Subject: Drive unit for our sliding-door kits

Hello,

We sell automatic sliding-door kits online to fitters and handy owners. We need a 40 V brushless DC gearmotor with a toothed output belt: 6,000 a year, at €110 each at most.

Drawing 156 W, it must pull 70 N on the belt continuously at 1.4 m/s or more, in dry rooms up to 35 °C. It must also give 3.3 N m at its output shaft for 2 s when a heavy door starts. With the power off, 20 N must move the belt, so that people can push the door. It hangs in hallways, so 50 dB(A) at 1 m is the limit.

Without belt and leads it may be 240 mm high, 150 mm wide and 115 mm deep, and weigh 2.8 kg.

These parts of the kit are fixed, seen from the front and measured from the middle between two M6 studs, which stand 25 mm apart in an upright bracket:
- The door's pulley has an upright shaft, 89 mm to the right and 41 mm behind the bracket's face. It has 18 teeth, HTD 5M, for a 25 mm belt whose middle runs 56 mm below the studs. It slides to tension the belt.
- An upright M6 screw holds the drive's foot, 33 mm to the right and 17 mm behind that face, on a shelf 86.5 mm below the studs.
- The control box has a three-way socket of 6.35 mm pitch for the phases and a nine-way one of 4.14 mm for position signals. It switches in six steps, limits the current to 11 A and supplies 12 V.

Parcels get thrown, and customers lift drives by their cables. It must survive a 0.8 m drop in its carton, and hang from either lead. Later kits may need a brake or encoder on the motor, so leave a place for one.

We expect you have the usual machine shop and winding room, and suppliers for forgings, sheet metal, mouldings, gears, castings, extrusions, powder parts, rubber and springs.

Regards

---

**1. What the door asks of the output shaft**

I centre the output shaft between the studs, 36 mm in front of the bracket's face. The door's shaft is then √(89² + 77²) ≈ 118 mm away, at 41° behind the width axis. With 18 teeth on both pulleys, a stock belt of 65 teeth fits: 2 × 117.5 + 90 = 325 mm.

The pitch radius is 14.3 mm. So 70 N needs 1.0 N m, and 1.4 m/s needs 933 rpm. At 3.49 N m, the finished unit's peak, the belt pulls 243 N. With 25 N left in the slack run, the shaft carries 243 + 2 × 25 = 293 N. This load sizes the shaft, its bearings and the mounting.

**2. One quiet reduction that can be pushed backward**

- Direct drive loses. At 0.098 N m per ampere, 3.3 N m would take 34 A, and the control box stops at 11 A.
- A worm gear of 10 to 1 would need a motor of 9,300 rpm, and its sliding friction would add to the push.
- Spur gears would fit, but they bring tooth noise, grease and a centre distance that moulded parts hold poorly.

A toothed belt from 18 to 63 teeth gives 3.5 to 1. It is HTD 3M, 15 mm wide, 79 teeth, on centres of 53.4 mm. With 60 teeth on the large pulley, hot magnets would leave 3.22 N m for a heavy door, about 2 % too little.

| Output shaft | Needed | Given |
|---|---|---|
| Continuous | 1.0 N m | (3.9 − 0.3) A × 0.098 × 3.5 × 0.95 = 1.17 N m, in air of 20 °C |
| Starting | 3.3 N m | (11 − 0.3) A × 0.098 × 3.5 × 0.95 = 3.49 N m |
| Speed | 933 rpm | 3530 / 3.5 = 1009 rpm |

**3. A motor that turns 3530 rpm on 40 V**

At 3530 rpm the winding generates 370 rad/s × 0.098 = 36.2 V. Two phases of 0.28 ohm take 2.2 V at 3.9 A. That leaves 1.6 V for commutation and for the winding's higher resistance when warm.

The stator is 60 mm of 0.5 mm sheet with 12 slots. The rotor has four poles and runs with a 0.5 mm gap. Its core is three equal sintered pieces on one key. Each uses a different one of its three keyways, so the magnet rows stand 10° apart, a third of a slot. This cancels most of the cogging, which people would hear and feel in the door. A stainless sleeve bands the magnets.

Three Hall latches face a separate magnet ring on the shaft and supply the position signals.

Stalled at 11 A, two phases would turn 11² × 0.56 = 68 W into heat, against 9 W at 3.9 A. So two of the three phases reach the star through a thermal cut-out each, which opens at 120 ± 5 °C. Whichever two phases a stall feeds, one of them has a cut-out. Each lies on the rear end turns against its own phase's coil, in the 6.5 mm under the lead carrier.

**4. Two storeys in one housing**

The motor stands on a housing 80 mm high. The inner belt runs in the upper storey and the door's belt in the lower one.

The output shaft has a 6000 bearing in each shell. With both bearings in the upper shell, about 20 mm apart, the nearer one would carry 293 × 40 / 20 = 586 N. With one at each end, 62 mm apart, neither carries more than 225 N. The large pulley is dished, and the upper bearing sits 5.9 mm deep in its rim, which saves that height.

The shaft is 12 mm thick. At the long keyway it sees 202 N × 22 mm = 4.4 N m on about 131 mm³, or 34 MPa. Doubled for the keyway's notch, and with the torque's shear, that makes about 80 MPa, against some 250 MPa that C45 bears in rotating bending.

The belt leaves over the rear right corner, where a shell screw also belongs. One run passes on each side of that screw's column, through its own mouth. The mouths close to within 2.5 to 3.8 mm of the taut belt, which still runs free. Through a gap of 10 mm a finger could follow the belt to its pulley.

**5. Tensioning the inner belt without an idler**

An idler would add a pulley, a bearing and a pin. Instead the motor slides, with its spigot and four screws in slots. Pushed 2 mm inward, it leaves 3.7 mm of slack, and the belt goes on freely. It is then drawn back to 65 N a run. Four holes in the floor let a driver reach the screws in the closed housing.

At 11 A the inner belt transmits 1.05 N m / 8.6 mm = 122 N. The slack run keeps 65 − 61 = 4 N. Run-in and creep of the nylon can use that up, so a run-in belt must be tried at 11 A, and the set tension raised if it jumps.

**6. Nylon shells, held top and bottom**

At 6,000 a year and €110, moulded shells of PA6-GF30 beat machined housings. Only the bearing and dowel seats are cut afterwards. Two ring dowels around shell screws keep the bearings in line. Steel sleeves take the load of the motor screws and the foot screw off the nylon.

The upper shell's flange has two open slots for the studs, which absorb differences in height. It is 3 mm thick and could not carry the drive alone. The belt's backward pull of 193 N, 50 mm below its root, would give 9.6 N m on 57 × 3² / 6 = 86 mm³, or 112 MPa. With the foot screwed down, the flange takes about 68 N of that pull at a 6.5 mm lever, or 5 MPa. The foot is not in line with the belt, so the drive also twists about its upright axis. This adds load at the studs, still to be worked out for the flange and tested.

**7. Leads that customers will lift by**

A moulded lead carrier covers the rear winding. It holds the solder terminals, the sensor board and a saddle. A steel bar squeezes both sheaths into the saddle by 15 %, to keep pull off the solder joints. The grommet closes the notch in the tube and keeps the sheaths off its edges. All wires are fixed in the open tube, and none goes to the rear shield.

**How the pieces are made**

- Shells, lead carrier, end insulators: injection moulded PA6-GF30, with draft along the pull.
- Shields: die cast A380, turned at the registers and bearing seats. The front one is also drilled and tapped. The rear one has cored holes for a brake or encoder.
- Motor tube: drawn steel tube, sawn, bored, notched, zinc plated.
- Laminations: progressive die. Lead clamp and pulley flange: stamped.
- Pulleys and rotor cores: sintered, so teeth and keyways need no cutting. Each pulley has one flange of its own, so it leaves the press.
- Shafts: C45, turned, milled, ground.
- Balance rings, spacer, magnet carrier: turned. Magnet sleeve: cut from tube and honed.
- Slot liners and wedges: die-cut polyester film. Grommet: moulded EPDM. Sensor board: FR4, etched and fitted with its parts.
- Bought: belts, bearings, magnets, wire, thermal cut-outs, circlips, keys, wave washers, screws, sleeves and plugs.

**Assembly and service**

1. Stack and wind the stator, lay the cut-outs on its rear end turns, add the lead carrier, dip it in resin and glue it into the tube.
2. Build and balance the rotor, set it in the front shield and lower the stator over it.
3. Fit board, grommet and leads, then clamp them. Add the rear shield, three tie screws and the motor pulley.
4. Build the output shaft with both belts, and seat it in the upper shell.
5. Put the motor on at the inner end of its slots.
6. Close the lower shell with four screws from below, then tension the inner belt through the floor.

With the lower shell off, a worn door belt comes off downward over the shaft's free end.

**Check against the brief**

- 40 V, 156 W: met in air of 20 °C, 40 × 3.9 A. Pulling 70 N takes only about 3.5 A.
- 70 N continuous: to be tested in air of 35 °C. The torque is enough, for 82 N, or about 79 N with hot magnets. I estimate a 90 K rise at 3.9 A, which puts the winding near 106 °C at 70 N. The full 156 W would bring it to 35 + 90 = 125 °C and open the cut-outs, so 3.9 A holds only in air of 20 °C.
- 1.4 m/s: to be tested cold. The unit gives 1.51 m/s, and a cold motor should still reach about 1.43 m/s.
- 3.3 N m for 2 s: to be tested on a hot motor. At normal temperature the unit gives 3.49 N m, and with hot magnets 3.22 × 63 / 60 = 3.38 N m.
- 20 N to push: to be tested. The motor's drag is 0.3 A × 0.098 × 3.5 / 0.0143 m ≈ 7 N, plus belt friction.
- 50 dB(A): to be tested.
- Size: met, 210.4 × 131 × 100.5 mm over rear boss and foot, of 240 × 150 × 115 mm.
- Mass: met, 2.47 kg of 2.8 kg, even with belt and leads.
- Studs, foot, door pulley, sockets: met for fit. The slots stand 25 mm apart, the foot's hole 33.1 mm right and 17 mm behind, and the belt's middle 86.5 − 30.5 = 56 mm below the studs. The plugs have 3 ways at 6.35 mm and 9 at 4.14 mm; the buyer must still give the order of their contacts. The flange's strength under belt pull and twist is to be tested.
- 0.8 m drop: to be tested. The heavy motor stands on a 3 mm nylon wall, so the carton must support it.
- Hanging from a lead: to be tested at 60 N, as IEC 60335-1 asks of cords on appliances of 1 to 4 kg. 24 N is only the drive's weight, and it could drop on someone.
- Place for a brake or encoder: met for the mounting, with a boss and eight cored holes. The motor shaft ends 3 mm inside the rear face, so those kits need a longer shaft.
- €110: not costed. The moulded shells, sintered pulleys and stock belts serve it, but all pieces and labour must be priced before release.

Still open: the winding has no temperature sensor, and the brief doesn't promise that the control box switches off on a stall, so the buyer must be asked. Against fire the drive relies on its two cut-outs, which open between 115 and 125 °C. That may be only 9 K above steady work, so the 70 N test must also show that they stay shut; otherwise the winding needs better cooling. A motor has still to be stalled at 11 A, to show that they open in time and break that current. The belt mouths, floor holes and rear centre hole are open, which suits dry rooms only.

Release waits for the tests, the flange's calculation, the prices and the buyer's answers above.

design.py (build123d, millimetres) builds the pieces and their assembly, and ends with product, the parts list, where each made piece names the folder of its shop programs. Its other words: bodies: what moves as one, the first standing still; joins: how the copies of a body hold; joints: a tree, each at 0 in the pose drawn; flexible: thin and springy; couples: gears, screws, belts and cables; cables: drawn only; order: each copy with the way it comes from, and how far; show: about six seconds of the product at work; part_of: the larger machine; in_place: wound, tied or threaded where it sits; yearly: how many are made in a year; spec: the ratings, loads, sizes and flows of such a product; drives: what moves each axis. Part 1 of 3:

FILE: design.py
"""Brushless DC motor 40 V, on a belt gear."""

import math

from build123d import *


UP = (Align.CENTER, Align.CENTER, Align.MIN)
DOWN = (Align.CENTER, Align.CENTER, Align.MAX)
LEAD_IN = 0.4  # chamfer of bores, spigots and shaft ends
GLUE_GAP = 0.04

# ---- Housing. The motor's axis is x = y = 0; each shell has its joint face on z = 0
LOWER_H, UPPER_H = 44, 36
HOUSING_H = LOWER_H + UPPER_H
CENTRES = 53.4  # motor shaft to output shaft, as the inner belt sets it
ROUND_R = 40  # the round corner, about the output shaft
LEFT, RIGHT, FRONT, BACK = -37, CENTRES + ROUND_R, -ROUND_R, 36
CORNER_R, EDGE_R, SEAM = 3, 1.5, 0.3
WALL, INNER_R, DRAFT = 3, 1.2, 0.6
LIP_W, LIP_H, LIP_PLAY, LIP_DRAFT = 1.3, 2, 0.25, 3
RIB_T, ROOT_R, UPPER_RIB_H, LOWER_RIB_H = 1.7, 0.8, 3.5, 7
FLANGE_L, FLANGE_H, FLANGE_T, FLANGE_DRAFT = 57, 15, 3, 1.5
FLANGE_ROOT_R, FLANGE_BLEND_R, FLANGE_TIP_R, FLANGE_END_R = 5, 1.5, 1.5, 0.5
SLOT_W, SLOT_PITCH, SLOT_DEPTH, SLOT_DRAFT = 6.2, 25, 12, 3  # for M6
WASHER_SEAT_W = 13  # flat seats for ISO 7089 M6 washers
DIMPLE_AT, DIMPLE_D, DIMPLE_DEPTH, PIT_D, PIT_DEPTH = (32, 6), 6.5, 0.1, 2.6, 0.22
SCREW_EDGE, SCREW_MID_X = 9, 24
MID_SCREW, CORNER_SCREW = (SCREW_MID_X, FRONT + SCREW_EDGE), (RIGHT - SCREW_EDGE, BACK - SCREW_EDGE)
SHELL_SCREWS = [(LEFT + SCREW_EDGE, FRONT + SCREW_EDGE), MID_SCREW, CORNER_SCREW, (LEFT + SCREW_EDGE, BACK - SCREW_EDGE)]
SHELL_HOLE_D = 4.5
SHELL_SCREW_L, BOSS_D, BOSS_Z, COUNTERBORE, PILOT_D, PILOT_L = 32, 8.5, 10, 5, 3.3, 14  # for 4.2 mm screws that form their thread
DOWELS = (CORNER_SCREW, MID_SCREW)  # ring dowels round these two screws keep the output bearings in line
DOWEL_D, DOWEL_L, DOWEL_SEAT = 6, 8, 4.2
COLUMN_R, POCKET_R, SCREW_SEAT = 6.4, 4.4, 3  # the lower shell's screw columns
# The belt leaves straight over the rear right corner, one run on each side of that screw's column; the host's pulley, about 117 away, tensions it
BELT_ANGLE = math.degrees(math.atan2(CORNER_SCREW[1], CORNER_SCREW[0] - CENTRES))
MOUTH_FRONT, MOUTH_DOWN, MOUTH_UP = 7.5, 29, 1.5  # the mouths keep fingers out: nowhere more than 4 from the taut belt
MOUTH_LEFT, COLUMN_W = 63, 16  # the mouth in the back wall, and the column between the two
EAR_ROOT, EAR_AT, EAR_W, EAR_H = (82, 34), (86.5, 53), 15, 10  # the fixing ear under the belt
EAR_HOLE_D, EAR_BOLT_HOLE_D, EAR_WALL = 9, 6.6, 2.5  # it holds a steel sleeve for M6
# The motor slides toward the output shaft to take the inner belt, and back to tension it to 65 N a run
SLIDE_IN, SLIDE_OUT, SLIDE_PLAY, SLIDE_RING, DRIVER_HOLE_D = 2, 1, 0.2, 2.5, 9
SEAT_BOSS_D, SEAT_RELIEF_D = 32, 21

# ---- Ball bearings: bore, outside, width, inner ring's outside, ball
B608 = (8, 22, 7, 12.5, 4)
B6000 = (10, 26, 8, 15.1, 4.8)
BALL_PLAY = 0.02
K5, H7 = 0.005, 0.02  # what a bearing's journal, and its seat in a shield, are over size
# Wave washers: outside, inside, sheet, working height. Free, they stand 2.1, 2.5 and 1.4 high
WAVE_608, WAVE_6000, WAVE_12 = (21.6, 17.8, 0.3, 1.2), (25.6, 21.4, 0.35, 1.4), (18, 12.2, 0.2, 0.8)
WAVE_BITE = 0.2  # each is drawn so far into what it presses
# DIN 471 circlips: groove, thickness, slot, back, lug, lug width, hole, gap
CLIP_8, CLIP_12 = (7.6, 0.8, 0.9, 1.5, 3.2, 2.4, 1.2, 1.8), (11.5, 1, 1.1, 1.8, 3.3, 3.4, 1.7, 3.3)

# ---- Motor outside. Heights count from its mounting face, and in a shield from its outer face
MOTOR_D, MOTOR_L, RIM_H, RIM_R = 62, 128, 4, 0.6
SPIGOT_D, SPIGOT_H, CENTRE_HOLE_D = 25, 2.4, 12.5
TUBE_L = MOTOR_L - 2 * RIM_H
TUBE_ID, TUBE_BORE, REGISTER_L = 58, 59, 4
TIE_R, TIE_ANGLES = 26, (30, 150, 270)
TIE_D, TIE_HEAD_D, TIE_SINK_D, TIE_SINK = 4, 7.5, 8, 1.2  # DIN 965 M4
TIE_L, TIE_HOLE_D = 125, 4.5
ADD_ON_HOLES, ADD_ON_DEPTH = ((18, 3.7), (24, 4.6)), 6  # radius and size of the cored holes for a brake or encoder
HOLE_ANGLE = 45
FACE_MARKS, MARK_DEPTH = ((27, 4.2, (60, 120, 240, 300)), (14.5, 2.5, (0, 180))), 0.1  # radius, size and angles of the rear face's shallow marks
LABEL_W, LABEL_H, LABEL_Z, LABEL_T = 50, 25, 13.5, 0.1

# ---- Shields inside
PLATE_T, RING_T, CAST_DRAFT, CAST_R = 3, 2.8, 3, 0.9
HUB_D, HUB_H, SEAT_Z, CLIP_ROOM_D, CLIP_ROOM_Z = 27.5, 12.5, 3.8, 17, 1
MOUNT_R, MOUNT_D, MOUNT_L, LUG_H = 22.5, 5, 10, 10  # 4 x M5 on a circle of 45
MOUNT_ANGLES = (65, 115, 245, 295)  # a driver passes the inner belt to each
LIMITER_HOLE_W, LIMITER_WALL = 7, 0.8  # oval steel sleeves take these screws' load off the nylon
NOTCH_W, NOTCH_H, NOTCH_R = 18, 11.5, 3.5  # the leads' notch in the tube
GROMMET_LIP, GROMMET_IN_R, GROMMET_OUT_R, GROMMET_SQUEEZE = 2, 26.8, 33, 1.3
POWER_D, SENSOR_D, POWER_X, SENSOR_X = 6.5, 5, 4, -4.5
LEADS = ((POWER_X, POWER_D), (SENSOR_X, SENSOR_D))

# ---- Stator
STACK_Z, SHEETS, SHEET_T = 26, 120, 0.5
STACK_L = SHEETS * SHEET_T
STATOR_D, STATOR_BORE = TUBE_BORE - 0.1, 31
SLOTS, TOOTH_W, SLOT_MOUTH, TIP_R, SLOT_TOP, SLOT_FLOOR = 12, 3.6, 2, 16.4, 17, 23.3
TIE_NOTCH_W = 4.6
LINER_T, LINER_GAP, LINER_OVER = 0.25, 0.02, 0.3
WEDGE_R, WEDGE_W, WEDGE_T = 16.9, 4.7, 0.35  # a strip closes each slot under its tooth tips
TIE_SLEEVE_D, TIE_SLEEVE_BORE, TIE_SLEEVE_Z, TIE_SLEEVE_L = 4.5, 4.2, 11, 108
INSULATOR_T, INSULATOR_D, COLLAR_T, COLLAR_H, FENCE_W, FENCE_H = 1.5, 57.6, 1.05, 8, 4.4, 6
COIL_SPAN, COIL_IN_R, COIL_EDGE_R = 3, 17.5, 1.6  # slots; the end turns' inside and their rounding
OUTER_TIER, OUTER_TURN = (2, 8), (23.2, 27.6)  # heights over the stack; radii
INNER_TIER, INNER_TURN = (8.3, 14), (COIL_IN_R, 23.1)
CUTOUT_SIZE, CUTOUT_R, CUTOUT_ANGLES = (15.2, 3.2, 6.2), 24.75, (177, 243)  # thermal cut-outs, each on an outer end turn and against an inner one

# ---- Lead carrier, on the rear end insulator
DECK_Z, DECK_D, DECK_T, SKIRT_T = 100.5, 58.4, 1.6, 1.4
GUARD_R, GUARD_T, GUARD_H, GUARD_GAP = 15.7, 1.3, 4.5, 0.3  # a wall between the wires and the sensor magnet
TONGUES, TONGUE_W, TONGUE_L = 3, 3.7, 3.3  # they reach between the insulator's fences, and so clock the Hall latches to the teeth
TERMINAL_R, TERMINAL_ANGLES, TERMINAL_BOSS_D, TERMINAL_BOSS_H = 25.5, (45, 15, 0), 4.8, 4.5  # phases U, V, W
TERMINAL_D, TERMINAL_WALL, TERMINAL_L, TERMINAL_HEAD = 2.5, 0.3, 6, 3.8  # DIN 7340
POST_R, POST_D, POST_H, POST_ANGLES, PEG_ANGLE, PEG_D, PEG_H = 18.5, 5, 6.5, (135, 345), 240, 2.4, 2.2  # for the sensor board
SMALL_SCREW_D, SMALL_SCREW_L, SMALL_PILOT_D, SMALL_PILOT_L, SMALL_HOLE_D = 2.2, 6.5, 1.8, 5.6, 2.5
SADDLE_R, SADDLE_T, SADDLE_ANGLES, SADDLE_BOSS_D, GUSSET_T, GUSSET_H = 23.5, 2.6, (64, 116), 4.6, 1.3, 7.5
CLAMP_Z, CLAMP_W, CLAMP_T, CLAMP_SQUEEZE = 120.3, 6, 1.5, 0.15  # a steel bar squeezes both sheaths into the saddle by this share

# ---- Rotor
SHAFT_OUT, SHAFT_END, SHAFT_D = 25, 125, 7.97
COLLAR_D, CORE_BORE, CARRIER_BORE, PRESS = 12, 11, 10, 0.03
CARRIER_PRESS = 0.04  # the aluminium carrier stays tight on the hot rotor
FLAT_X, FLAT_L = 3, 19
CORE_D, CORES, CORE_HOLE_D, CORE_HOLE_R, RIDGE_W, RIDGE_H = 25, 3, 3.5, 9, 2, 1.2
POLES, MAGNET_ARC, MAGNET_GAP = 4, 78, 0.1
CORE_KEYWAYS = (35, 135, 235)  # each core is keyed by another; the rows of magnets then stand a third of a slot apart, which cancels their cogging
ROTOR_KEY = (3, 1.8, 1.4, 36)  # DIN 6885 A 3 x 3: width, depth in the shaft and in the hub, length
ROTOR_D, SLEEVE_T, BALANCE_T = 30, 0.2, 3
MAGNET_D = ROTOR_D - 2 * SLEEVE_T - 2 * GLUE_GAP
CARRIER_Z, CARRIER_D, CARRIER_T, CARRIER_HUB_D, CARRIER_L = 100.5, 29, 1.5, 15, 8
RING_OD, RING_ID, RING_H = 30, 22, 3  # the sensor magnet
REAR_BEARING_Z = MOTOR_L - SEAT_Z - WAVE_608[3] - B608[2]
CENTRE_DRILL_D = 3  # centre holes in the shafts' ends

# ---- Sensor board; its angles are the motor's
BOARD_OD, BOARD_ID, BOARD_T, BOARD_FLAT = 46.5, 23, 1.6, 17.5  # the flat clears the saddle
HALL_R, HALL_ANGLES = 14, (30, 330, 270)  # each latch lies on the axis of a coil
SOCKET_R, SOCKET_ANGLE = 18.5, 190
SOCKET_SIZE, SOCKET_FLOOR, SOCKET_PITCH, BOARD_PLUG_H = (11.9, 4.5, 6), 1.5, 2, 8  # JST PH pattern, five ways

# ---- Belt stages. HTD profiles: pitch, pitch line over the land, back, tooth half width at root and shoulder, tooth height, groove play
HTD3 = (3, 0.38, 0.8, 0.92, 0.84, 1.15, 0.1)
HTD5 = (5, 0.57, 1.17, 1.55, 1.4, 2, 0.15)
MOTOR_TEETH, LARGE_TEETH, INNER_BELT_TEETH, INNER_BELT_W = 18, 63, 79, 15
OUTPUT_TEETH = 18
OUTPUT_BELT_W, OUTPUT_BELT_Z, OUTPUT_BELT_TEETH = 25, 18, 65
DOOR_PULLEY_AWAY = (OUTPUT_BELT_TEETH - OUTPUT_TEETH) * HTD5[0] / 2  # where the host's equal pulley holds the belt taut
PULLEY_FLANGE_T, FIRST_FACE, OUTPUT_FACE, PUNCH_LAND = 1.5, 16, 26.5, 0.2
NOSE_L, NOSE_TAPER = 1.5, 0.9  # leads the motor pulley into its belt
FIRST_STAGE_Z = HOUSING_H - SHAFT_OUT + FLAT_L - PULLEY_FLANGE_T - FIRST_FACE
MOTOR_FLANGE_D, LARGE_FLANGE_D, OUTPUT_FLANGE_D = 21, 64, 34
LARGE_RIM_ID, LARGE_WEB, LARGE_HUB_D, LARGE_HUB_Z, LARGE_HUB_L = 49, 4, 22, 50, 14.5
OUTPUT_BORE, OUTPUT_D, SPACER_D = 12, 11.97, 20
OUTPUT_PULLEY_Z = OUTPUT_BELT_Z - (OUTPUT_FACE - OUTPUT_BELT_W) / 2 - PULLEY_FLANGE_T
SPACER_Z = OUTPUT_PULLEY_Z + OUTPUT_FACE + 2 * PULLEY_FLANGE_T
SPACER_L = LARGE_HUB_Z - SPACER_Z - WAVE_12[3]  # a wave washer over it takes up the pulleys' scatter in length
LOWER_BEARING_Z, UPPER_SEAT_Z = 4.5, 76
UPPER_BEARING_Z = UPPER_SEAT_Z - WAVE_6000[3] - B6000[2]
KEY_W, KEY_DEPTH, KEY_HUB_DEPTH = 4, 2.5, 1.8  # DIN 6885 A 4 x 4
KEYS = ((30, 20), (57, 10))  # height of the middle, length

# ---- Leads and plugs. A plug's wires enter on its z = 0
PHASE_WIRE_D, SIGNAL_WIRE_D, COIL_WIRE_D = 1.7, 1.1, 0.85
POWER_PLUG_SIZE, POWER_PITCH = (20.5, 8, 27), 6.35
SENSOR_PLUG_SIZE, SENSOR_PITCH = (14, 14, 20), 4.14
POWER_PLUG = Plane((52, 122, 86), x_dir=(6, 5, 0), z_dir=(-5, 6, -6))
SENSOR_PLUG = Plane((44, 105, 99.5), x_dir=(1, 0, -2), z_dir=(-6, 2, -3))
POWER_LOOP = [(7, 46.5, 195.5), (17, 57.5, 188), (36.5, 60.5, 182), (56, 57.5, 179), (68.5, 53.5, 170), (73.5, 51.5, 157), (70, 52.5, 142.5), (57.5, 58.5, 129.5), (38.5, 65, 126),
              (22, 66.5, 126.5), (6.5, 71.5, 133), (-5, 74, 146), (-11, 74, 162.5), (-8.5, 70, 179), (0, 64, 190.5), (13, 56.5, 197.5), (27, 43, 199.5), (42, 35.5, 195.5),
              (55, 36, 185.5), (62.5, 42.5, 172.5), (66, 53.5, 158.5), (70, 65.5, 147), (70, 78, 135), (68, 90, 122), (64.5, 102, 108.5)]
SENSOR_LOOP = [(-1, 49.5, 194), (12, 61, 186.5), (29.5, 67.5, 183), (48, 66.5, 181.5), (66.5, 61, 179), (78.5, 52, 168.5), (79.5, 47.5, 152.5), (70, 48, 136.5), (55.5, 54, 125.5),
               (40, 63, 119.5), (23, 71, 119.5), (6, 75.5, 126.5), (-8, 77, 139), (-18, 74, 154.5), (-24, 65, 171.5), (-24, 52.5, 186), (-16.5, 40, 199), (1, 34, 204.5),
               (19.5, 31, 202.5), (36.5, 28, 196), (51, 29.5, 184.5), (60, 36, 170), (63.5, 46.5, 156), (65, 61, 143), (66, 74, 129.5)]
SENSOR_SLEEVE_END = (62.5, 87, 116.5)


def polar(radius, angle):
    return radius * math.cos(math.radians(angle)), radius * math.sin(math.radians(angle))


def lean(height, angle=DRAFT):
    return height * math.tan(math.radians(angle))


def section(points, radii=None):
    """A half section (r, z) to revolve about z; radii: {corner's index: radius}."""
    with BuildSketch(Plane.XZ) as half:
        Polygon(*points, align=None)
        for corner, radius in (radii or {}).items():
            fillet(half.vertices().sort_by_distance(points[corner])[0], radius)
    return half.sketch


def outline(corners):
    """A flat outline from (x, y) and (x, y, radius) corners."""
    if sum(a[0] * b[1] - b[0] * a[1] for a, b in zip(corners, corners[1:] + corners[:1])) < 0:
        corners = corners[::-1]
    with BuildSketch() as flat:
        Polygon(*[c[:2] for c in corners], align=None)
        for corner in corners:
            if len(corner) > 2:
                fillet(flat.vertices().sort_by_distance(corner[:2])[0], corner[2])
    return flat.sketch.face()


def sleeve_section(outside, bore, length, edge=LEAD_IN):
    """A ring's half section with all four edges chamfered."""
    a, b = bore / 2, outside / 2
    return section([(a + edge, 0), (b - edge, 0), (b, edge), (b, length - edge), (b - edge, length), (a + edge, length), (a, length - edge), (a, edge)])


# ================================================================ Housing shells
# side is +1 for the upper shell and -1 for the lower, which is built bottom up.

def shell_outline(side, inset=0.0):
    small = max(CORNER_R - inset, INNER_R + 0.6)
    x0, x1, y0, y1 = LEFT + inset, RIGHT - inset, side * (FRONT + inset), side * (BACK - inset)
    return outline([(x0, y0, small), (x1, y0, ROUND_R - inset), (x1, y1, small), (x0, y1, small)])


def rib(start, end, floor, height):
    """A drafted rib that hangs from the floor of a shell."""
    run = Vector(*end) - Vector(*start)
    with BuildPart(mode=Mode.PRIVATE) as web:
        with BuildSketch(Plane((*start, floor), x_dir=Vector(0, 0, 1).cross(run), z_dir=run)):
            foot = RIB_T / 2 + 2 * ROOT_R
            flank = [(foot, 0.5), (foot, 0.05), (RIB_T / 2, 0.05, ROOT_R), (RIB_T / 2 - lean(height), -height)]
            add(outline(flank + [(-c[0], *c[1:]) for c in flank[::-1]]))
        extrude(amount=run.length)
    return web.part


def seat_boss(mouth, shoulder, floor, stock):
    """Half section of the boss for a 6000 bearing; its seat is moulded with stock and bored to H7."""
    r, wide, relief = B6000[1] / 2, SEAT_BOSS_D / 2 + lean(floor - mouth), SEAT_RELIEF_D / 2
    foot, buried = wide + 2 * ROOT_R, floor + 0.5
    return section([(r + LEAD_IN, mouth), (SEAT_BOSS_D / 2, mouth), (wide, floor + 0.05), (foot, floor + 0.05), (foot, buried), (relief, buried), (relief, shoulder),
                    (r - 1.4 * stock, shoulder), (r - stock, mouth + LEAD_IN + stock)], {2: ROOT_R})


def walls_beside(x, y):
    """Which way the walls lie that a shell screw stands next to."""
    return (0 if x == SCREW_MID_X else math.copysign(1, x)), math.copysign(1, y)


def mouths(side, depth, reach=2.0):
    """The two ways for the belt's runs, through the right wall and the back wall."""
    with BuildPart(mode=Mode.PRIVATE) as ways:
        with BuildSketch(Plane.XY.offset(-LIP_H - 1)):
            add(outline([(x, side * y) for x, y in ((MOUTH_LEFT, MOUTH_FRONT), (RIGHT + reach, MOUTH_FRONT), (RIGHT + reach, BACK + reach), (MOUTH_LEFT, BACK + reach))]))
            with Locations((CENTRES, 0)):
                Rectangle(4 * RIGHT, COLUMN_W, rotation=side * BELT_ANGLE, mode=Mode.SUBTRACT)
        extrude(amount=depth + LIP_H + 1, dir=(0, 0, 1), taper=DRAFT)
    return ways.part


def slide_slot(width):
    """The outline of a hole that lets something so wide slide with the motor."""
    with BuildSketch(mode=Mode.PRIVATE) as slot:
        with Locations(((SLIDE_IN - SLIDE_OUT) / 2, 0)):
            SlotCenterToCenter(SLIDE_IN + SLIDE_OUT, width)
    return slot.sketch


def dowel_seat(stock):
    """The seat of a ring dowel, from z = 0 up; it is moulded with stock and reamed to H7."""
    r, cored = DOWEL_D / 2 - stock, DOWEL_D / 2 - 0.25
    step = [] if stock else [(r, DOWEL_SEAT), (cored, DOWEL_SEAT)]
    with BuildPart(mode=Mode.PRIVATE) as seat:
        revolve(section([(0, 0), (DOWEL_D / 2 + SEAM, 0), (r, SEAM + stock), *step, (cored, COUNTERBORE), (0, COUNTERBORE)]), Axis.Z)
    return seat.part


def slotted_flange():
    root, top, half = UPPER_H, UPPER_H + FLANGE_H, FLANGE_L / 2
    buried, back = root - WALL + 0.5, BACK - lean(root)
    with BuildPart(mode=Mode.PRIVATE) as flange:
        with BuildSketch(Plane.XZ.offset(-BACK).shift_origin((CENTRES, BACK, 0))) as front:
            foot, tip = half + FLANGE_ROOT_R + 0.5, half - lean(FLANGE_H, FLANGE_DRAFT)
            Polygon((-foot, buried), (foot, buried), (foot, root), (half, root), (tip, top), (-tip, top), (-half, root), (-foot, root), align=None)
            fillet([v for v in front.vertices() if abs(abs(v.X) - half) < 0.01], FLANGE_ROOT_R)
            with Locations((-SLOT_PITCH / 2, top - SLOT_DEPTH), (SLOT_PITCH / 2, top - SLOT_DEPTH)):
                r = SLOT_W / 2
                (x, drop), high = polar(r, -SLOT_DRAFT), r + lean(SLOT_DEPTH + 1 - r, SLOT_DRAFT)
                with BuildLine(mode=Mode.PRIVATE) as slot:
                    ThreePointArc((-x, r + drop), (0, 0), (x, r + drop))
                    Polyline((x, r + drop), (high, SLOT_DEPTH + 1), (-high, SLOT_DEPTH + 1), (-x, r + drop))
                add(Face(slot.wire()), mode=Mode.SUBTRACT)
            tips = front.vertices().group_by(Axis.Y)[-1].sort_by(Axis.X)
            fillet(tips[1:-1], FLANGE_TIP_R)
            fillet([front.vertices().sort_by_distance(v)[0] for v in (tips[0], tips[-1])], FLANGE_END_R)
        extrude(amount=4 * FLANGE_T)
        with BuildSketch(Plane.YZ):
            face, toe = back - FLANGE_T, back - 2.2 * FLANGE_T
            add(outline([(toe, buried), (BACK - lean(buried), buried), (BACK - lean(top + 1), top + 1), (face + lean(FLANGE_H + 1), top + 1), (face, root, FLANGE_BLEND_R), (toe, root)]))
        extrude(amount=RIGHT, mode=Mode.INTERSECT)
        with BuildSketch(*[Plane.YZ.offset(CENTRES + x) for x in (-SLOT_PITCH / 2, SLOT_PITCH / 2)]):  # washer seats through the root's blend
            add(outline([(toe - 1, root), (face, root), (face + lean(FLANGE_H + 1), top + 1), (toe - 1, top + 1)]))
        extrude(amount=WASHER_SEAT_W / 2, both=True, mode=Mode.SUBTRACT)
    return flange.part


def make_upper_shell(stock=0.0):
    """With stock: as moulded, the seats of bearing and dowels not yet cut to size."""
    floor = UPPER_H - WALL
    with BuildPart() as shell:
        extrude(shell_outline(1), amount=UPPER_H, taper=DRAFT)
        fillet(shell.edges().group_by(Axis.Z)[-1], EDGE_R)
        chamfer(shell.edges().group_by(Axis.Z)[0], SEAM)
        add(slotted_flange())
        with BuildPart(mode=Mode.SUBTRACT) as room:
            extrude(shell_outline(1, WALL), amount=floor, taper=DRAFT)
            fillet(room.edges().group_by(Axis.Z)[-1], INNER_R)

        # screw bosses, tied to the walls
        for x, y in SHELL_SCREWS:
            with Locations((x, y, BOSS_Z)):
                Cone(BOSS_D / 2, BOSS_D / 2 + lean(floor - BOSS_Z), floor - BOSS_Z + 0.5, align=UP)
            sx, sy = walls_beside(x, y)
            tie, deep = SCREW_EDGE - WALL / 2, floor - BOSS_Z - 2
            add(rib((x, y), (x, y + sy * tie), floor, deep))
            if sx:
                add(rib((x, y), (x + sx * tie, y), floor, deep))

        # bearing boss, a ring round the motor's spigot, and ribs that clear the inner belt
        with BuildPart(mode=Mode.PRIVATE) as boss:
            revolve(seat_boss(UPPER_BEARING_Z - LOWER_H, UPPER_SEAT_Z - LOWER_H, floor, stock), Axis.Z)
        add(boss.part.moved(Pos(CENTRES, 0)))
        extrude(slide_slot(SPIGOT_D + 2 * SLIDE_RING).moved(Pos(0, 0, floor + 0.5)), amount=-UPPER_RIB_H - 0.5, taper=2 * DRAFT)
        hub, inside = SEAT_BOSS_D / 2 - 1, WALL - 1
        ribs = [((LEFT + inside, 0), (CENTRES - hub, 0)), ((0, FRONT + inside), (0, BACK - inside)), ((CENTRES, hub), (CENTRES, BACK - inside))]
        ribs += [(Vector(CENTRES, 0) + polar(hub, a), Vector(CENTRES, 0) + polar(ROUND_R - inside, a)) for a in (0, -45, -90)]
        for start, end in ribs:
            add(rib(tuple(start)[:2], tuple(end)[:2], floor, UPPER_RIB_H))

        # rebate for the lower shell's lip
        extrude(Face(shell_outline(1, WALL - LIP_W - LIP_PLAY).outer_wire(), [shell_outline(1, WALL + 0.5).outer_wire()]), amount=LIP_H + 0.3, dir=(0, 0, 1), mode=Mode.SUBTRACT)
        add(mouths(1, MOUTH_UP), mode=Mode.SUBTRACT)

        # the motor's seat: slots for its spigot of 25 and its four screws
        guide = SPIGOT_D + SLIDE_PLAY
        extrude(slide_slot(guide + 2 * lean(WALL + UPPER_RIB_H)).moved(Pos(0, 0, floor - UPPER_RIB_H)), amount=WALL + UPPER_RIB_H, taper=DRAFT, mode=Mode.SUBTRACT)
        extrude(slide_slot(guide + 2 * LEAD_IN).moved(Pos(0, 0, UPPER_H)), amount=-2 * LEAD_IN, taper=45, mode=Mode.SUBTRACT)
        with BuildSketch(Plane.XY.offset(floor)):
            with Locations(*[polar(MOUNT_R, a) for a in MOUNT_ANGLES]):
                add(slide_slot(LIMITER_HOLE_W))
        extrude(amount=WALL, mode=Mode.SUBTRACT)

        # stepped screw holes, open to the top
        with Locations(*[(x, y, BOSS_Z) for x, y in SHELL_SCREWS]):
            Cone(SHELL_HOLE_D / 2 + lean(COUNTERBORE), SHELL_HOLE_D / 2, COUNTERBORE, align=UP, mode=Mode.SUBTRACT)
            with Locations((0, 0, COUNTERBORE)):
                Cone(PILOT_D / 2 + lean(PILOT_L) / 2, PILOT_D / 2 - lean(PILOT_L) / 2, PILOT_L, align=UP, mode=Mode.SUBTRACT)
                Cone(SHELL_HOLE_D / 2, PILOT_D / 2 - 0.2, 1.2, align=UP, mode=Mode.SUBTRACT)
            with Locations((0, 0, COUNTERBORE + PILOT_L)):
                step = UPPER_H - BOSS_Z - COUNTERBORE - PILOT_L
                Cone(SHELL_HOLE_D / 2 - lean(step), SHELL_HOLE_D / 2, step, align=UP, mode=Mode.SUBTRACT)
        seat = dowel_seat(stock)
        with Locations(*[(x, y, BOSS_Z) for x, y in DOWELS]):
            add(seat, mode=Mode.SUBTRACT)

        # shallow dimple in the front wall, with a pit in its middle
        ball = (DIMPLE_D**2 / 4 + DIMPLE_DEPTH**2) / (2 * DIMPLE_DEPTH)
        with Locations(Plane((DIMPLE_AT[0], FRONT + lean(DIMPLE_AT[1]), DIMPLE_AT[1]), x_dir=(1, 0, 0), z_dir=(0, 1, -lean(1)))):
            Cone(PIT_D / 2, PIT_D / 2 - PIT_DEPTH, PIT_DEPTH, align=UP, mode=Mode.SUBTRACT)
            with Locations(Location((0, 0, DIMPLE_DEPTH - ball), (0, 90, 0))):
                Sphere(ball, mode=Mode.SUBTRACT)
    return shell.part


def screw_pocket(x, y, grow=0.0):
    """The pocket in the lower shell's bottom that a shell screw sits in; it reaches toward the walls, which keeps them even."""
    sx, sy = walls_beside(x, y)
    near, far, r = POCKET_R + grow, SCREW_EDGE - WALL - 0.6 + grow, POCKET_R - 1.5 + grow
    left, right, nose = -far if sx < 0 else -near, far if sx > 0 else near, near + 0.4 if sx > 0 else r
    with BuildPart(mode=Mode.PRIVATE) as pocket:
        seat = outline([(left, sy * near, r), (right, sy * near, nose), (right, -sy * far, r), (left, -sy * far, r)])
        extrude(seat.moved(Pos(x, -y, SCREW_SEAT - grow)), amount=LOWER_H - SCREW_SEAT + 1)
        draft(pocket.faces().filter_by(Axis.Z, reverse=True), Plane.XY.offset(SCREW_SEAT), -DRAFT)
    return pocket.part


def lower_room_outline():
    """The room of the lower shell, with the four screw columns standing into it."""
    x0, x1, y0, y1 = LEFT + WALL, RIGHT - WALL, FRONT + WALL, BACK - WALL
    reach, r, big = SCREW_EDGE - WALL + COLUMN_R, INNER_R + 0.6, COLUMN_R - 1.5
    corners = [(x0, y0 + reach, r), (x0 + reach, y0 + reach, big), (x0 + reach, y0, r), (SCREW_MID_X - COLUMN_R, y0, r), (SCREW_MID_X - COLUMN_R, y0 + reach, big), (SCREW_MID_X + COLUMN_R, y0 + reach, big),
               (SCREW_MID_X + COLUMN_R, y0, r), (x1, y0, ROUND_R - WALL), (x1, y1 - reach, r), (x1 - reach, y1 - reach, COLUMN_R), (x1 - reach, y1, r), (x0 + reach, y1, r), (x0 + reach, y1 - reach, big), (x0, y1 - reach, r)]
    return outline([(x, -y, radius) for x, y, radius in corners])


def make_lower_shell(stock=0.0):
    """With stock: as moulded, the seats of bearing and dowels not yet cut to size."""
    floor = LOWER_H - WALL
    root, tip = Vector(EAR_ROOT[0], -EAR_ROOT[1]), Vector(EAR_AT[0], -EAR_AT[1])
    with BuildPart() as shell:
        extrude(shell_outline(-1), amount=LOWER_H, taper=DRAFT)
        fillet(shell.edges().group_by(Axis.Z)[-1], EDGE_R)
        chamfer(shell.edges().group_by(Axis.Z)[0], SEAM)

        # fixing ear behind the right corner; its top falls away for the slide that forms it
        with BuildPart():
            with BuildSketch(Plane.XY.offset(LOWER_H - EAR_H)):
                SlotCenterPoint(tuple((root + tip) / 2)[:2], tuple(tip)[:2], EAR_W)
            extrude(amount=EAR_H, taper=2 * DRAFT)
            split(bisect_by=Plane((0, -BACK + WALL - 0.5, 0), z_dir=(0, -1, 0)))
            split(bisect_by=Plane((0, -BACK + WALL, LOWER_H - EAR_H), z_dir=(0, lean(1, 1), 1)))
        with Locations((tip.X, tip.Y, LOWER_H)):
            Cylinder(EAR_HOLE_D / 2, EAR_H, align=DOWN, mode=Mode.SUBTRACT)
        along = (root - tip).normalized()  # coring
        ends = [tip + along * (EAR_HOLE_D / 2 + EAR_WALL) + along.cross(Vector(0, 0, side)) * (EAR_W / 2 - EAR_WALL) for side in (1, -1)]
        ends += [end + along * ((lean(LOWER_H) - BACK - end.Y) / along.Y) for end in ends[::-1]]
        extrude(outline([(end.X, end.Y, INNER_R) for end in ends]).moved(Pos(0, 0, LOWER_H)), amount=WALL - EAR_H, taper=2 * DRAFT, mode=Mode.SUBTRACT)

        with BuildPart(mode=Mode.SUBTRACT) as room:
            extrude(lower_room_outline(), amount=floor)
            draft(room.faces().filter_by(Axis.Z, reverse=True), Plane.XY, DRAFT)
            fillet(room.edges().group_by(Axis.Z)[-1], INNER_R)

        # lip that leads the upper shell on and covers the joint
        with BuildPart() as lip:
            extrude(Face(shell_outline(-1, WALL - LIP_W).outer_wire(), [shell_outline(-1, WALL).outer_wire()]), amount=LIP_H, dir=(0, 0, -1))
            draft(lip.faces().filter_by(Axis.Z, reverse=True), Plane.XY.reverse(), LIP_DRAFT)
            chamfer(lip.faces().sort_by(Axis.Z)[0].outer_wire().edges(), LEAD_IN)
        add(mouths(-1, MOUTH_DOWN), mode=Mode.SUBTRACT)

        # bearing boss and floor ribs
        with BuildPart(mode=Mode.PRIVATE) as boss:
            revolve(seat_boss(LOWER_H - LOWER_BEARING_Z - B6000[2] - 0.5, LOWER_H - LOWER_BEARING_Z, floor, stock), Axis.Z)
        add(boss.part.moved(Pos(CENTRES, 0)))
        hub, inside = SEAT_BOSS_D / 2 - 1, WALL - 1
        ribs = [((LEFT + inside, 0), (CENTRES - hub, 0)), ((0, -FRONT - inside), (0, inside - BACK)), ((CENTRES, -hub), (CENTRES, inside - BACK))]
        ribs += [(Vector(CENTRES, 0) + polar(hub, a), Vector(CENTRES, 0) + polar(ROUND_R - inside, a)) for a in (-BELT_ANGLE, 0, 45, 90)]
        for start, end in ribs:
            add(rib(tuple(start)[:2], tuple(end)[:2], floor, LOWER_RIB_H))

        # a driver reaches the motor screws through the floor, so the inner belt is tensioned in the closed housing
        with Locations(((SLIDE_IN - SLIDE_OUT) / 2, 0, floor)):
            with Locations(*[polar(MOUNT_R, a) for a in MOUNT_ANGLES]):
                Cylinder(DRIVER_HOLE_D / 2, WALL, align=UP, mode=Mode.SUBTRACT)

        # screws enter from below, through posts that meet the upper shell's bosses
        for x, y in SHELL_SCREWS:
            add(screw_pocket(x, y), mode=Mode.SUBTRACT)
            with Locations((x, -y, -BOSS_Z)):
                Cone(BOSS_D / 2, BOSS_D / 2 + lean(BOSS_Z), BOSS_Z, align=UP)
                Cone(SHELL_HOLE_D / 2, SHELL_HOLE_D / 2 + lean(BOSS_Z + SCREW_SEAT), BOSS_Z + SCREW_SEAT, align=UP, mode=Mode.SUBTRACT)
        seat = dowel_seat(stock)
        with Locations(*[(x, -y, -BOSS_Z) for x, y in DOWELS]):
            add(seat, mode=Mode.SUBTRACT)
    return shell.part


# ================================================================ Motor housing

def make_motor_tube():
    r, bore, shoulder, edge = MOTOR_D / 2, TUBE_BORE / 2, STACK_Z - RIM_H, 0.3
    with BuildPart() as tube:
        revolve(section([(bore + edge, 0), (r - edge, 0), (r, edge), (r, TUBE_L - edge), (r - edge, TUBE_L), (bore + edge, TUBE_L), (bore, TUBE_L - edge),
                         (bore, shoulder), (TUBE_ID / 2, shoulder), (TUBE_ID / 2, REGISTER_L + 1), (bore, REGISTER_L + 1), (bore, edge)]), Axis.Z)
        with BuildSketch(Plane.XZ):  # notch for the leads
            with Locations((0, TUBE_L)):
                RectangleRounded(NOTCH_W, 2 * NOTCH_H, NOTCH_R)
        extrude(amount=-MOTOR_D, mode=Mode.SUBTRACT)
    return tube.part


SHIELD_REGISTER_D, SHIELD_SPIGOT_D = TUBE_BORE - 0.03, SPIGOT_D - 0.05
RING_TOP = RIM_H + REGISTER_L
SHIELD_SEAT_D = B608[1] + H7  # the front bearing is bonded in it, the rear one slides


def shield_section(stock=0.0, face_stock=0.0, cast_face=True):
    """Half section of an end shield; stock lies on the tube's register and the bearing seat, face_stock on the outer face and spigot."""
    hole, spigot, rim, register, seat = CENTRE_HOLE_D / 2, SHIELD_SPIGOT_D / 2, MOTOR_D / 2, SHIELD_REGISTER_D / 2, SHIELD_SEAT_D / 2
    ring, hub, room = register - RING_T, HUB_D / 2, CLIP_ROOM_D / 2
    if face_stock:
        outside = [(spigot + face_stock, -SPIGOT_H), (spigot + face_stock + 0.1, -face_stock), (rim - 0.15, -face_stock)]
    else:
        outside = [(spigot - LEAD_IN, -SPIGOT_H), (spigot, LEAD_IN - SPIGOT_H), (spigot, 0), (rim - 0.15, 0)]
    if stock:
        joint = [(rim, RIM_H + stock), (register + stock + 0.2, RIM_H + stock), (register + stock, RING_TOP)]
        bore = [(seat - stock, HUB_H), (seat - stock - lean(HUB_H - SEAT_Z, CAST_DRAFT), SEAT_Z + stock), (room + 0.1, SEAT_Z + stock)]
    else:
        joint = [(rim, RIM_H), (register, RIM_H), (register, RING_TOP - LEAD_IN), (register - LEAD_IN, RING_TOP)]
        bore = [(seat + LEAD_IN, HUB_H), (seat, HUB_H - LEAD_IN), (seat, SEAT_Z), (room + 0.1, SEAT_Z)]
    inside = [(ring + lean(RING_TOP - PLATE_T, CAST_DRAFT), RING_TOP), (ring, PLATE_T), (hub + lean(HUB_H - PLATE_T, CAST_DRAFT), PLATE_T), (hub, HUB_H)]
    points = [(hole, -SPIGOT_H), *outside, *joint, *inside, *bore, (room - 0.1, CLIP_ROOM_Z), (hole + 0.2, CLIP_ROOM_Z)]
    radii = {points.index(outside[-1]): RIM_R, points.index(inside[1]): CAST_R, points.index(inside[2]): CAST_R, len(points) - 2: CAST_R}
    if cast_face:
        radii[points.index(outside[-2])] = RIM_R
    return section(points, radii)


def lug(spots, diameter, height):
    """A drafted boss on a shield's inside that runs from the first spot out into the register ring."""
    with BuildPart(mode=Mode.PRIVATE) as boss:
        with BuildSketch(Plane.XY.offset(PLATE_T - 0.5)):
            SlotCenterPoint(tuple((Vector(spots[0]) + spots[1]) / 2)[:2], spots[1], diameter + 2 * lean(height - PLATE_T, CAST_DRAFT))
        extrude(amount=height - PLATE_T + 0.5, taper=CAST_DRAFT)
        limit = SHIELD_REGISTER_D / 2 - LEAD_IN - 0.1
        revolve(section([(HUB_D / 2 - 1, 0), (limit, 0), (limit, RING_TOP), (limit - 0.2, LUG_H + 1), (HUB_D / 2 - 1, LUG_H + 1)]), Axis.Z, mode=Mode.INTERSECT)
    return boss.part


def make_front_shield(stock=0.0):
    """With stock: the raw casting, its threads cored small."""
    with BuildPart() as shield:
        revolve(shield_section(stock, stock, cast_face=stock > 0), Axis.Z)
        for angle in MOUNT_ANGLES:
            add(lug([polar(MOUNT_R, angle), polar(TIE_R + 2, angle)], MOUNT_D + 3.6, LUG_H))
        for angle in TIE_ANGLES:
            add(lug([polar(TIE_R, angle), polar(TIE_R + 2, angle)], TIE_D + 3.6, LUG_H))
        for radius, angles, thread in ((MOUNT_R, MOUNT_ANGLES, MOUNT_D), (TIE_R, TIE_ANGLES, TIE_D)):
            with Locations(*[(*polar(radius, a), -stock) for a in angles]):
                if stock:
                    Cone(0.32 * thread, 0.4 * thread, LUG_H + stock, align=UP, mode=Mode.SUBTRACT)
                else:
                    Cylinder(thread / 2, LUG_H, align=UP, mode=Mode.SUBTRACT)
    return shield.part


def make_rear_shield(stock=0.0):
    """With stock: the raw casting."""
    with BuildPart() as shield:
        revolve(shield_section(stock), Axis.Z)
        with BuildSketch(Plane.XZ.offset(-HUB_D / 2 - 2)):  # the register ring is open where the grommet lies
            half = NOTCH_W / 2 + GROMMET_LIP + 0.1
            Polygon((-half, RIM_H), (half, RIM_H), (half + 0.3, RING_TOP + 1), (-half - 0.3, RING_TOP + 1), align=None)
        extrude(amount=-MOTOR_D, mode=Mode.SUBTRACT)
        for k in range(4):
            add(lug([polar(HUB_D / 2 - 2, HOLE_ANGLE + 90 * k), polar(TIE_R + 2, HOLE_ANGLE + 90 * k)], ADD_ON_HOLES[1][1] + 3, RING_TOP))
        for angle in TIE_ANGLES:
            add(lug([polar(TIE_R, angle), polar(TIE_R + 2, angle)], TIE_HOLE_D + 3.2, RING_TOP))

        for radius, size, angles in FACE_MARKS:
            with Locations(*[polar(radius, a) for a in angles]):
                Cone(size / 2, size / 2 - MARK_DEPTH, MARK_DEPTH, align=UP, mode=Mode.SUBTRACT)
        for radius, size in ADD_ON_HOLES:
            with PolarLocations(radius, 4, HOLE_ANGLE):
                Cone(size / 2, size / 2 - lean(ADD_ON_DEPTH, CAST_DRAFT), ADD_ON_DEPTH, align=UP, mode=Mode.SUBTRACT)
        with BuildPart(mode=Mode.PRIVATE) as sunk:
            cone = TIE_SINK + (TIE_HEAD_D - TIE_HOLE_D) / 2
            revolve(section([(0, 0), (TIE_SINK_D / 2, 0), (TIE_SINK_D / 2 - 0.05, TIE_SINK), (TIE_HEAD_D / 2, TIE_SINK), (TIE_HOLE_D / 2, cone), (TIE_HOLE_D / 2 + 0.2, RING_TOP), (0, RING_TOP)]), Axis.Z)
        with Locations(*[polar(TIE_R, a) for a in TIE_ANGLES]):
            add(sunk.part, mode=Mode.SUBTRACT)
    return shield.part


def lead_z(size):
    """The height of a lead's middle as it lies squeezed under the clamp."""
    return CLAMP_Z - (1 - CLAMP_SQUEEZE) * size / 2


def make_lead_grommet():
    """About the motor's axis; its top, on z = 0, lies against the rear shield."""
    with BuildPart() as grommet:
        with BuildSketch(Plane.XZ):
            RectangleRounded(NOTCH_W + 2 * GROMMET_LIP, 2 * (NOTCH_H + GROMMET_LIP), NOTCH_R + GROMMET_LIP)
        extrude(amount=-MOTOR_D)
        revolve(section([(GROMMET_IN_R, 0), (GROMMET_IN_R, -2 * NOTCH_H), (GROMMET_OUT_R, -2 * NOTCH_H), (GROMMET_OUT_R, 0)]), Axis.Z, mode=Mode.INTERSECT)
        with BuildPart(mode=Mode.SUBTRACT):  # groove for the tube's wall
            Cylinder(MOTOR_D / 2, 2 * NOTCH_H, align=DOWN)
            Cylinder(TUBE_BORE / 2, 2 * NOTCH_H, align=DOWN, mode=Mode.SUBTRACT)
            with BuildSketch(Plane.XZ):
                RectangleRounded(NOTCH_W, 2 * NOTCH_H, NOTCH_R)
            extrude(amount=-MOTOR_D, mode=Mode.SUBTRACT)
        with BuildPart():  # the rear shield squeezes this pad, and the holes close on the leads
            revolve(section([(GROMMET_IN_R, 0), (MOTOR_D / 2 - 0.3, 0), (MOTOR_D / 2 - 0.7, GROMMET_SQUEEZE), (GROMMET_IN_R + 0.4, GROMMET_SQUEEZE)]), Axis.Z)
            Box(NOTCH_W - 1, MOTOR_D, GROMMET_SQUEEZE, align=(Align.CENTER, Align.MIN, Align.MIN), mode=Mode.INTERSECT)
        with BuildSketch(Plane.XZ):
            for x, size in LEADS:
                with Locations((x, lead_z(size) - MOTOR_L + RIM_H)):
                    Circle(size / 2)
        extrude(amount=-MOTOR_D, mode=Mode.SUBTRACT)
    return grommet.part


def make_rating_label():
    with BuildPart() as label:
        with BuildSketch(Plane.XZ):
            with Locations((0, LABEL_H / 2)):
                RectangleRounded(MOTOR_D * math.sin(LABEL_W / MOTOR_D), LABEL_H, 1)
        extrude(amount=MOTOR_D)
        Cylinder(MOTOR_D / 2 + LABEL_T, LABEL_H, align=UP, mode=Mode.INTERSECT)
        Cylinder(MOTOR_D / 2, LABEL_H, align=UP, mode=Mode.SUBTRACT)
    return label.part


# ================================================================ Stator

SLOT_ANGLE = 360 / SLOTS
SLOT_CENTRE = (SLOT_FLOOR + TOOTH_W / 2) / (1 + math.sin(math.radians(SLOT_ANGLE / 2)))  # of the slot's round floor
SLOT_R = SLOT_FLOOR - SLOT_CENTRE


def slot_half_width(x, inset=0.0):
    """Of a slot that lies along x, between teeth with parallel sides."""
    half = math.radians(SLOT_ANGLE / 2)
    return x * math.tan(half) - (TOOTH_W / 2 + inset) / math.cos(half)


def slot_mouth():
    """One side's corners (x, y, radius), from the bore outward."""
    return [(STATOR_BORE / 2 - 0.8, SLOT_MOUTH / 2, 0.3), (TIP_R, SLOT_MOUTH / 2, 0.3), (SLOT_TOP, slot_half_width(SLOT_TOP), 0.3)]


def pear(mouth, inset=0.0):
    """A pear-shaped slot, or what lies in it, from the corners of one side of its mouth."""
    x, y = polar(SLOT_R - inset, 90 + SLOT_ANGLE / 2)
    side = [corner[:2] for corner in mouth] + [(SLOT_CENTRE + x, y)]
    other = [(x, -y) for x, y in side]
    with BuildSketch() as face:
        with BuildLine():
            Polyline(*side[::-1], *other)
            ThreePointArc(other[-1], (SLOT_FLOOR - inset, 0), side[-1])
        make_face()
        for x, y, radius in mouth:
            if radius:
                fillet([face.vertices().sort_by_distance((x, way * y))[0] for way in (1, -1)], radius)
    return face.sketch


def tie_notch_corners():
    half, out = TIE_NOTCH_W / 2, STATOR_D / 2 + 0.8
    return [(TIE_R - half, -half, half - 0.05), (out, -half, 0.3), (out, half, 0.3), (TIE_R - half, half, half - 0.05)]


def stator_face(outside, bore):
    with BuildSketch() as face:
        Circle(outside / 2)
        Circle(bore / 2, mode=Mode.SUBTRACT)
        slot, notch = pear(slot_mouth()), outline(tie_notch_corners())
        with PolarLocations(0, SLOTS, SLOT_ANGLE / 2):
            add(slot, mode=Mode.SUBTRACT)
        with PolarLocations(0, len(TIE_ANGLES), TIE_ANGLES[0]):
            add(notch, mode=Mode.SUBTRACT)
    return face.sketch


def make_lamination():
    with BuildPart() as sheet:
        extrude(stator_face(STATOR_D, STATOR_BORE), amount=SHEET_T)
    return sheet.part


def make_end_insulator():
    r, bore = INSULATOR_D / 2, STATOR_BORE / 2 + 0.3
    with BuildPart() as insulator:
        extrude(stator_face(INSULATOR_D, 2 * bore), amount=INSULATOR_T)
        # a collar keeps the end turns off the tube, and a fence on each tooth keeps them off the rotor
        collar = section([(r - COLLAR_T, INSULATOR_T), (r, INSULATOR_T), (r - lean(COLLAR_H), COLLAR_H), (r - COLLAR_T + lean(COLLAR_H), COLLAR_H)])
        fence = section([(bore, INSULATOR_T), (bore + COLLAR_T, INSULATOR_T), (bore + COLLAR_T - lean(FENCE_H), FENCE_H), (bore + lean(FENCE_H), FENCE_H)])
        for profile, gaps, first, gap, tall in ((collar, len(TIE_ANGLES), TIE_ANGLES[0], TIE_NOTCH_W + 1, COLLAR_H), (fence, SLOTS, SLOT_ANGLE / 2, 2 * math.pi * bore / SLOTS - FENCE_W, FENCE_H)):
            with BuildPart(mode=Mode.PRIVATE) as cut:
                with BuildSketch(Plane.YZ.offset(bore - 2)):
                    Polygon((-gap / 2, INSULATOR_T), (gap / 2, INSULATOR_T), (gap / 2 + 0.15, tall), (-gap / 2 - 0.15, tall), align=None)
                extrude(amount=r)
            with BuildPart():
                revolve(profile, Axis.Z)
                with PolarLocations(0, gaps, first):
                    add(cut.part, mode=Mode.SUBTRACT)
    return insulator.part


LINER_L = STACK_L + 2 * (INSULATOR_T + LINER_OVER)
LINER_EDGE = SLOT_TOP + 0.15


def make_slot_liner():
    """A strip of film bent to a U, for the slot that lies along x."""
    edge = lambda x, inset: pear([(x, slot_half_width(x, inset), 0)], inset)
    outer, inner = edge(LINER_EDGE, LINER_GAP), edge(SLOT_TOP, LINER_GAP + LINER_T)
    with BuildPart() as liner:
        with BuildSketch():
            add(outer)
            add(inner, mode=Mode.SUBTRACT)
        extrude(amount=LINER_L)
    return liner.part


def make_slot_wedge():
    """A strip of film that lies between the liner's edges and shuts the slot's mouth."""
    with BuildPart() as wedge:
        with Locations((WEDGE_R, 0, 0)):
            Box(WEDGE_T, WEDGE_W, LINER_L, align=(Align.MIN, Align.CENTER, Align.MIN))
    return wedge.part


def coil(tier, turn):
    """One coil about the x axis: two sides in their slots and an end turn over each end of the stack."""
    inset, half = LINER_GAP + LINER_T + 0.03, COIL_SPAN * SLOT_ANGLE / 2
    narrow, wide = slot_half_width(SLOT_TOP, inset), SLOT_R + 0.3
    top = WEDGE_R + WEDGE_T + LINER_GAP
    leg = pear([(top, slot_half_width(top, inset), 0.8)], inset)
    neck = outline([(COIL_IN_R - 1, 0.1 - narrow), (turn[1] + 1, -wide - 0.2), (turn[1] + 1, wide + 0.2), (COIL_IN_R - 1, narrow - 0.1)])
    with BuildPart(mode=Mode.PRIVATE) as end:
        with BuildSketch() as plan:
            Polygon((0, 0), polar(2 * turn[1], -half), polar(2 * turn[1], half), align=None)
            Circle(turn[0], mode=Mode.SUBTRACT)
            with PolarLocations(0, 2, -half, 4 * half):
                add(neck)
            Circle(turn[1], mode=Mode.INTERSECT)
            Circle(COIL_IN_R, mode=Mode.SUBTRACT)
            fillet([v for v in plan.vertices() if abs(math.hypot(v.X, v.Y) - turn[1]) < 0.01 and abs(v.Y) > turn[1] * math.sin(math.radians(half))], COIL_EDGE_R + 0.3)
        extrude(amount=tier[1] - tier[0])
        fillet(end.faces().sort_by(Axis.Z)[-1].edges(), COIL_EDGE_R)
    with BuildPart(mode=Mode.PRIVATE) as loop:
        with BuildSketch(Plane.XY.offset(-tier[0] - 1)):
            with PolarLocations(0, 2, -half, 4 * half):
                add(leg)
        extrude(amount=STACK_L + 2 * (tier[0] + 1))
        add(end.part.moved(Pos(0, 0, STACK_L + tier[0])))
        add(end.part.moved(Pos(0, 0, -tier[0]) * Rot(180, 0, 0)))
    return loop.part


def make_phase_winding():
    """Two coils in series, half a turn apart: one bent outward, one lying over its neighbours."""
    outer, inner = coil(OUTER_TIER, OUTER_TURN), coil(INNER_TIER, INNER_TURN)
    with BuildPart() as winding:
        add(outer)
        add(inner, rotation=(0, 0, 180))
    return winding.part


def make_thermal_cutout():
    with BuildPart() as cutout:
        Box(*CUTOUT_SIZE, align=UP)
    return cutout.part

def make_lead_carrier():
    """A lid over the rear end turns, with the phases' terminals, the posts of the sensor board and the saddle of the lead clamp. Its deck's underside is z = 0."""
    r, outer, stack = DECK_D / 2, GUARD_R + GUARD_T, STACK_Z + STACK_L - DECK_Z
    skirt, guard, saddle = -stack - COLLAR_H, -stack - FENCE_H - GUARD_GAP, CLAMP_Z - DECK_Z
    tall, tip = saddle - DECK_T, guard + TONGUE_L
    with BuildPart() as carrier:
        revolve(section([(GUARD_R, 0), (GUARD_R + lean(tip), -tip), (outer - lean(tip), -tip), (outer, 0), (r - SKIRT_T, 0), (r - SKIRT_T + lean(skirt), -skirt), (r - lean(skirt), -skirt), (r, 0),
                         (r - lean(DECK_T), DECK_T), (outer, DECK_T), (outer - lean(GUARD_H), GUARD_H), (GUARD_R + lean(GUARD_H), GUARD_H)]), Axis.Z)
        with BuildPart(mode=Mode.SUBTRACT):  # the guard ends over the fences, but for its tongues
            with Locations((0, 0, -guard)):
                Cylinder(outer + 1, TONGUE_L, align=DOWN)
            with BuildSketch(Plane.XY.offset(-guard).reverse()):
                with PolarLocations(outer, TONGUES, SLOT_ANGLE / 2):
                    Rectangle(4 * GUARD_T, TONGUE_W + 2 * lean(TONGUE_L, 2 * DRAFT))
            extrude(amount=TONGUE_L, taper=2 * DRAFT, mode=Mode.SUBTRACT)
        with BuildSketch(Plane.XY.offset(-skirt)):  # notches for the tie screws
            with PolarLocations(TIE_R + 2, len(TIE_ANGLES), TIE_ANGLES[0]):
                SlotCenterToCenter(4, TIE_NOTCH_W + 2 * lean(skirt + DECK_T) + 0.2)
        extrude(amount=skirt + DECK_T, taper=DRAFT, mode=Mode.SUBTRACT)

        # bosses for the terminals
        with Locations(*[polar(TERMINAL_R, a) for a in TERMINAL_ANGLES]):
            Cone(TERMINAL_BOSS_D / 2, TERMINAL_BOSS_D / 2 - lean(TERMINAL_BOSS_H), TERMINAL_BOSS_H, align=UP)
            Cylinder(TERMINAL_D / 2 - PRESS, TERMINAL_BOSS_H, align=UP, mode=Mode.SUBTRACT)

        # two screw posts and a peg for the board
        with Locations(*[(*polar(POST_R, a), DECK_T) for a in (*POST_ANGLES, PEG_ANGLE)]):
            Cone(POST_D / 2, POST_D / 2 - lean(POST_H), POST_H - DECK_T, align=UP)
        with Locations(*[(*polar(POST_R, a), POST_H) for a in POST_ANGLES]):
            Cylinder(SMALL_PILOT_D / 2, SMALL_PILOT_L, align=DOWN, mode=Mode.SUBTRACT)
        with Locations(polar(POST_R, PEG_ANGLE)):
            Cone(SMALL_PILOT_D / 2 + lean(POST_H), SMALL_PILOT_D / 2, POST_H - DECK_T, align=UP, mode=Mode.SUBTRACT)
        with Locations((*polar(POST_R, PEG_ANGLE), POST_H)):
            Cone(PEG_D / 2, PEG_D / 2 - lean(PEG_H, LIP_DRAFT), PEG_H, align=UP)

        # the saddle: a wall with a cradle for each lead, a screw boss at each end, and gussets under the grommet
        with BuildSketch(Plane.XY.offset(DECK_T)):
            with BuildLine(mode=Mode.PRIVATE) as middle:
                CenterArc((0, 0), SADDLE_R, SADDLE_ANGLES[0], SADDLE_ANGLES[1] - SADDLE_ANGLES[0])
            SlotArc(middle.wire(), SADDLE_T + 2 * lean(tall))
        extrude(amount=tall, dir=(0, 0, 1), taper=DRAFT)
        with BuildSketch(Plane.XY.offset(DECK_T)):
            with PolarLocations(SADDLE_R, 3, SADDLE_ANGLES[0], SADDLE_ANGLES[1] - SADDLE_ANGLES[0], endpoint=True):
                Rectangle(r - SADDLE_R - LEAD_IN, GUSSET_T, align=(Align.MIN, Align.CENTER))
        extrude(amount=GUSSET_H, taper=DRAFT)
        with Locations(*[polar(SADDLE_R, a) for a in SADDLE_ANGLES]):
            Cone(SADDLE_BOSS_D / 2 + lean(saddle), SADDLE_BOSS_D / 2, saddle, align=UP)
            Cylinder(SMALL_PILOT_D / 2, saddle, align=UP, mode=Mode.SUBTRACT)
            Cone(SMALL_HOLE_D / 2 + lean(saddle), SMALL_HOLE_D / 2, saddle - SMALL_PILOT_L, align=UP, mode=Mode.SUBTRACT)
        with BuildSketch(Plane.XZ.offset(-BOARD_FLAT)):
            for x, size in LEADS:
                with Locations((x, saddle - (1 - CLAMP_SQUEEZE) * size)):
                    SlotOverall(2 * size, size, rotation=90, align=(Align.MIN, Align.CENTER))
        extrude(amount=-r, mode=Mode.SUBTRACT)
    return carrier.part


def lead_clamp_corners():
    """The bar follows the saddle, and ends half its width beyond each screw."""
    half, corners = (SADDLE_ANGLES[1] - SADDLE_ANGLES[0]) / 2, []
    for radius, way in ((SADDLE_R + CLAMP_W / 2, 1), (SADDLE_R - CLAMP_W / 2, -1)):
        x, y, _ = Vector(polar(radius, SADDLE_ANGLES[0])) + polar(CLAMP_W / 2, SADDLE_ANGLES[0] - 90)
        corners += [(way * x, y, CLAMP_W / 2 - 0.2), (0, radius / math.cos(math.radians(half)), radius), (-way * x, y, CLAMP_W / 2 - 0.2)]
    return corners


def make_lead_clamp():
    with BuildPart() as bar:
        extrude(outline(lead_clamp_corners()), amount=CLAMP_T)
        with Locations(*[polar(SADDLE_R, a) for a in SADDLE_ANGLES]):
            Hole(SMALL_HOLE_D / 2)
    return bar.part


# ================================================================ Rotor

def journal(d):
    return d + K5


SHAFT_GROOVES = [SEAT_Z - CLIP_8[2], REAR_BEARING_Z + B608[2]]
# The motor shaft's steps: diameter, from, to
SHAFT_STEPS = [(SHAFT_D, -SHAFT_OUT, SEAT_Z), (journal(B608[0]), SEAT_Z, SEAT_Z + B608[2]), (COLLAR_D, SEAT_Z + B608[2], STACK_Z - BALANCE_T), (CORE_BORE - GLUE_GAP, STACK_Z - BALANCE_T, CARRIER_Z),
               (CARRIER_BORE + CARRIER_PRESS, CARRIER_Z, REAR_BEARING_Z), (journal(B608[0]), REAR_BEARING_Z, SHAFT_END)]
OUTPUT_L = UPPER_BEARING_Z + B6000[2] - LOWER_BEARING_Z
OUTPUT_STEPS = [(journal(B6000[0]), 0, B6000[2]), (OUTPUT_D, B6000[2], OUTPUT_L - B6000[2]), (journal(B6000[0]), OUTPUT_L - B6000[2], OUTPUT_L)]
OUTPUT_GROOVES = [OUTPUT_PULLEY_Z - CLIP_12[1] - LOWER_BEARING_Z, LARGE_HUB_Z + LARGE_HUB_L + CLIP_12[1] - CLIP_12[2] - LOWER_BEARING_Z]
SHAFT_EDGE = 0.3
CORE_L, ROTOR_KEY_Z, ROTOR_KEY_X = STACK_L / CORES, STACK_Z + STACK_L / 2, CORE_BORE / 2 - ROTOR_KEY[1]


def shaft_profile(steps):
    """A stepped shaft's outline (r, z), with a chamfer on each end and each rising step."""
    points = []
    for k, (d, start, end) in enumerate(steps):
        before, after = steps[k - 1][0] if k else 0, steps[k + 1][0] if k + 1 < len(steps) else 0
        points += [(d / 2 - SHAFT_EDGE, start), (d / 2, start + SHAFT_EDGE)] if d > before + 2 * SHAFT_EDGE else [(d / 2, start)]
        points += [(d / 2, end - SHAFT_EDGE), (d / 2 - SHAFT_EDGE, end)] if d > after + 2 * SHAFT_EDGE else [(d / 2, end)]
    return points


def stepped_shaft(steps, grooves, clip):
    """Half section of a shaft with its centre holes and circlip grooves."""
    start, end, centre = steps[0][1], steps[-1][2], CENTRE_DRILL_D / 2
    deep = centre / math.tan(math.radians(30))
    with BuildSketch(Plane.XZ) as half:
        Polygon((0, start + deep), (centre, start), *shaft_profile(steps), (centre, end), (0, end - deep), align=None)
        with Locations(*[(clip[0] / 2, z) for z in grooves]):
            Rectangle(1, clip[2], align=(Align.MIN, Align.MIN), mode=Mode.SUBTRACT)
    return half.sketch
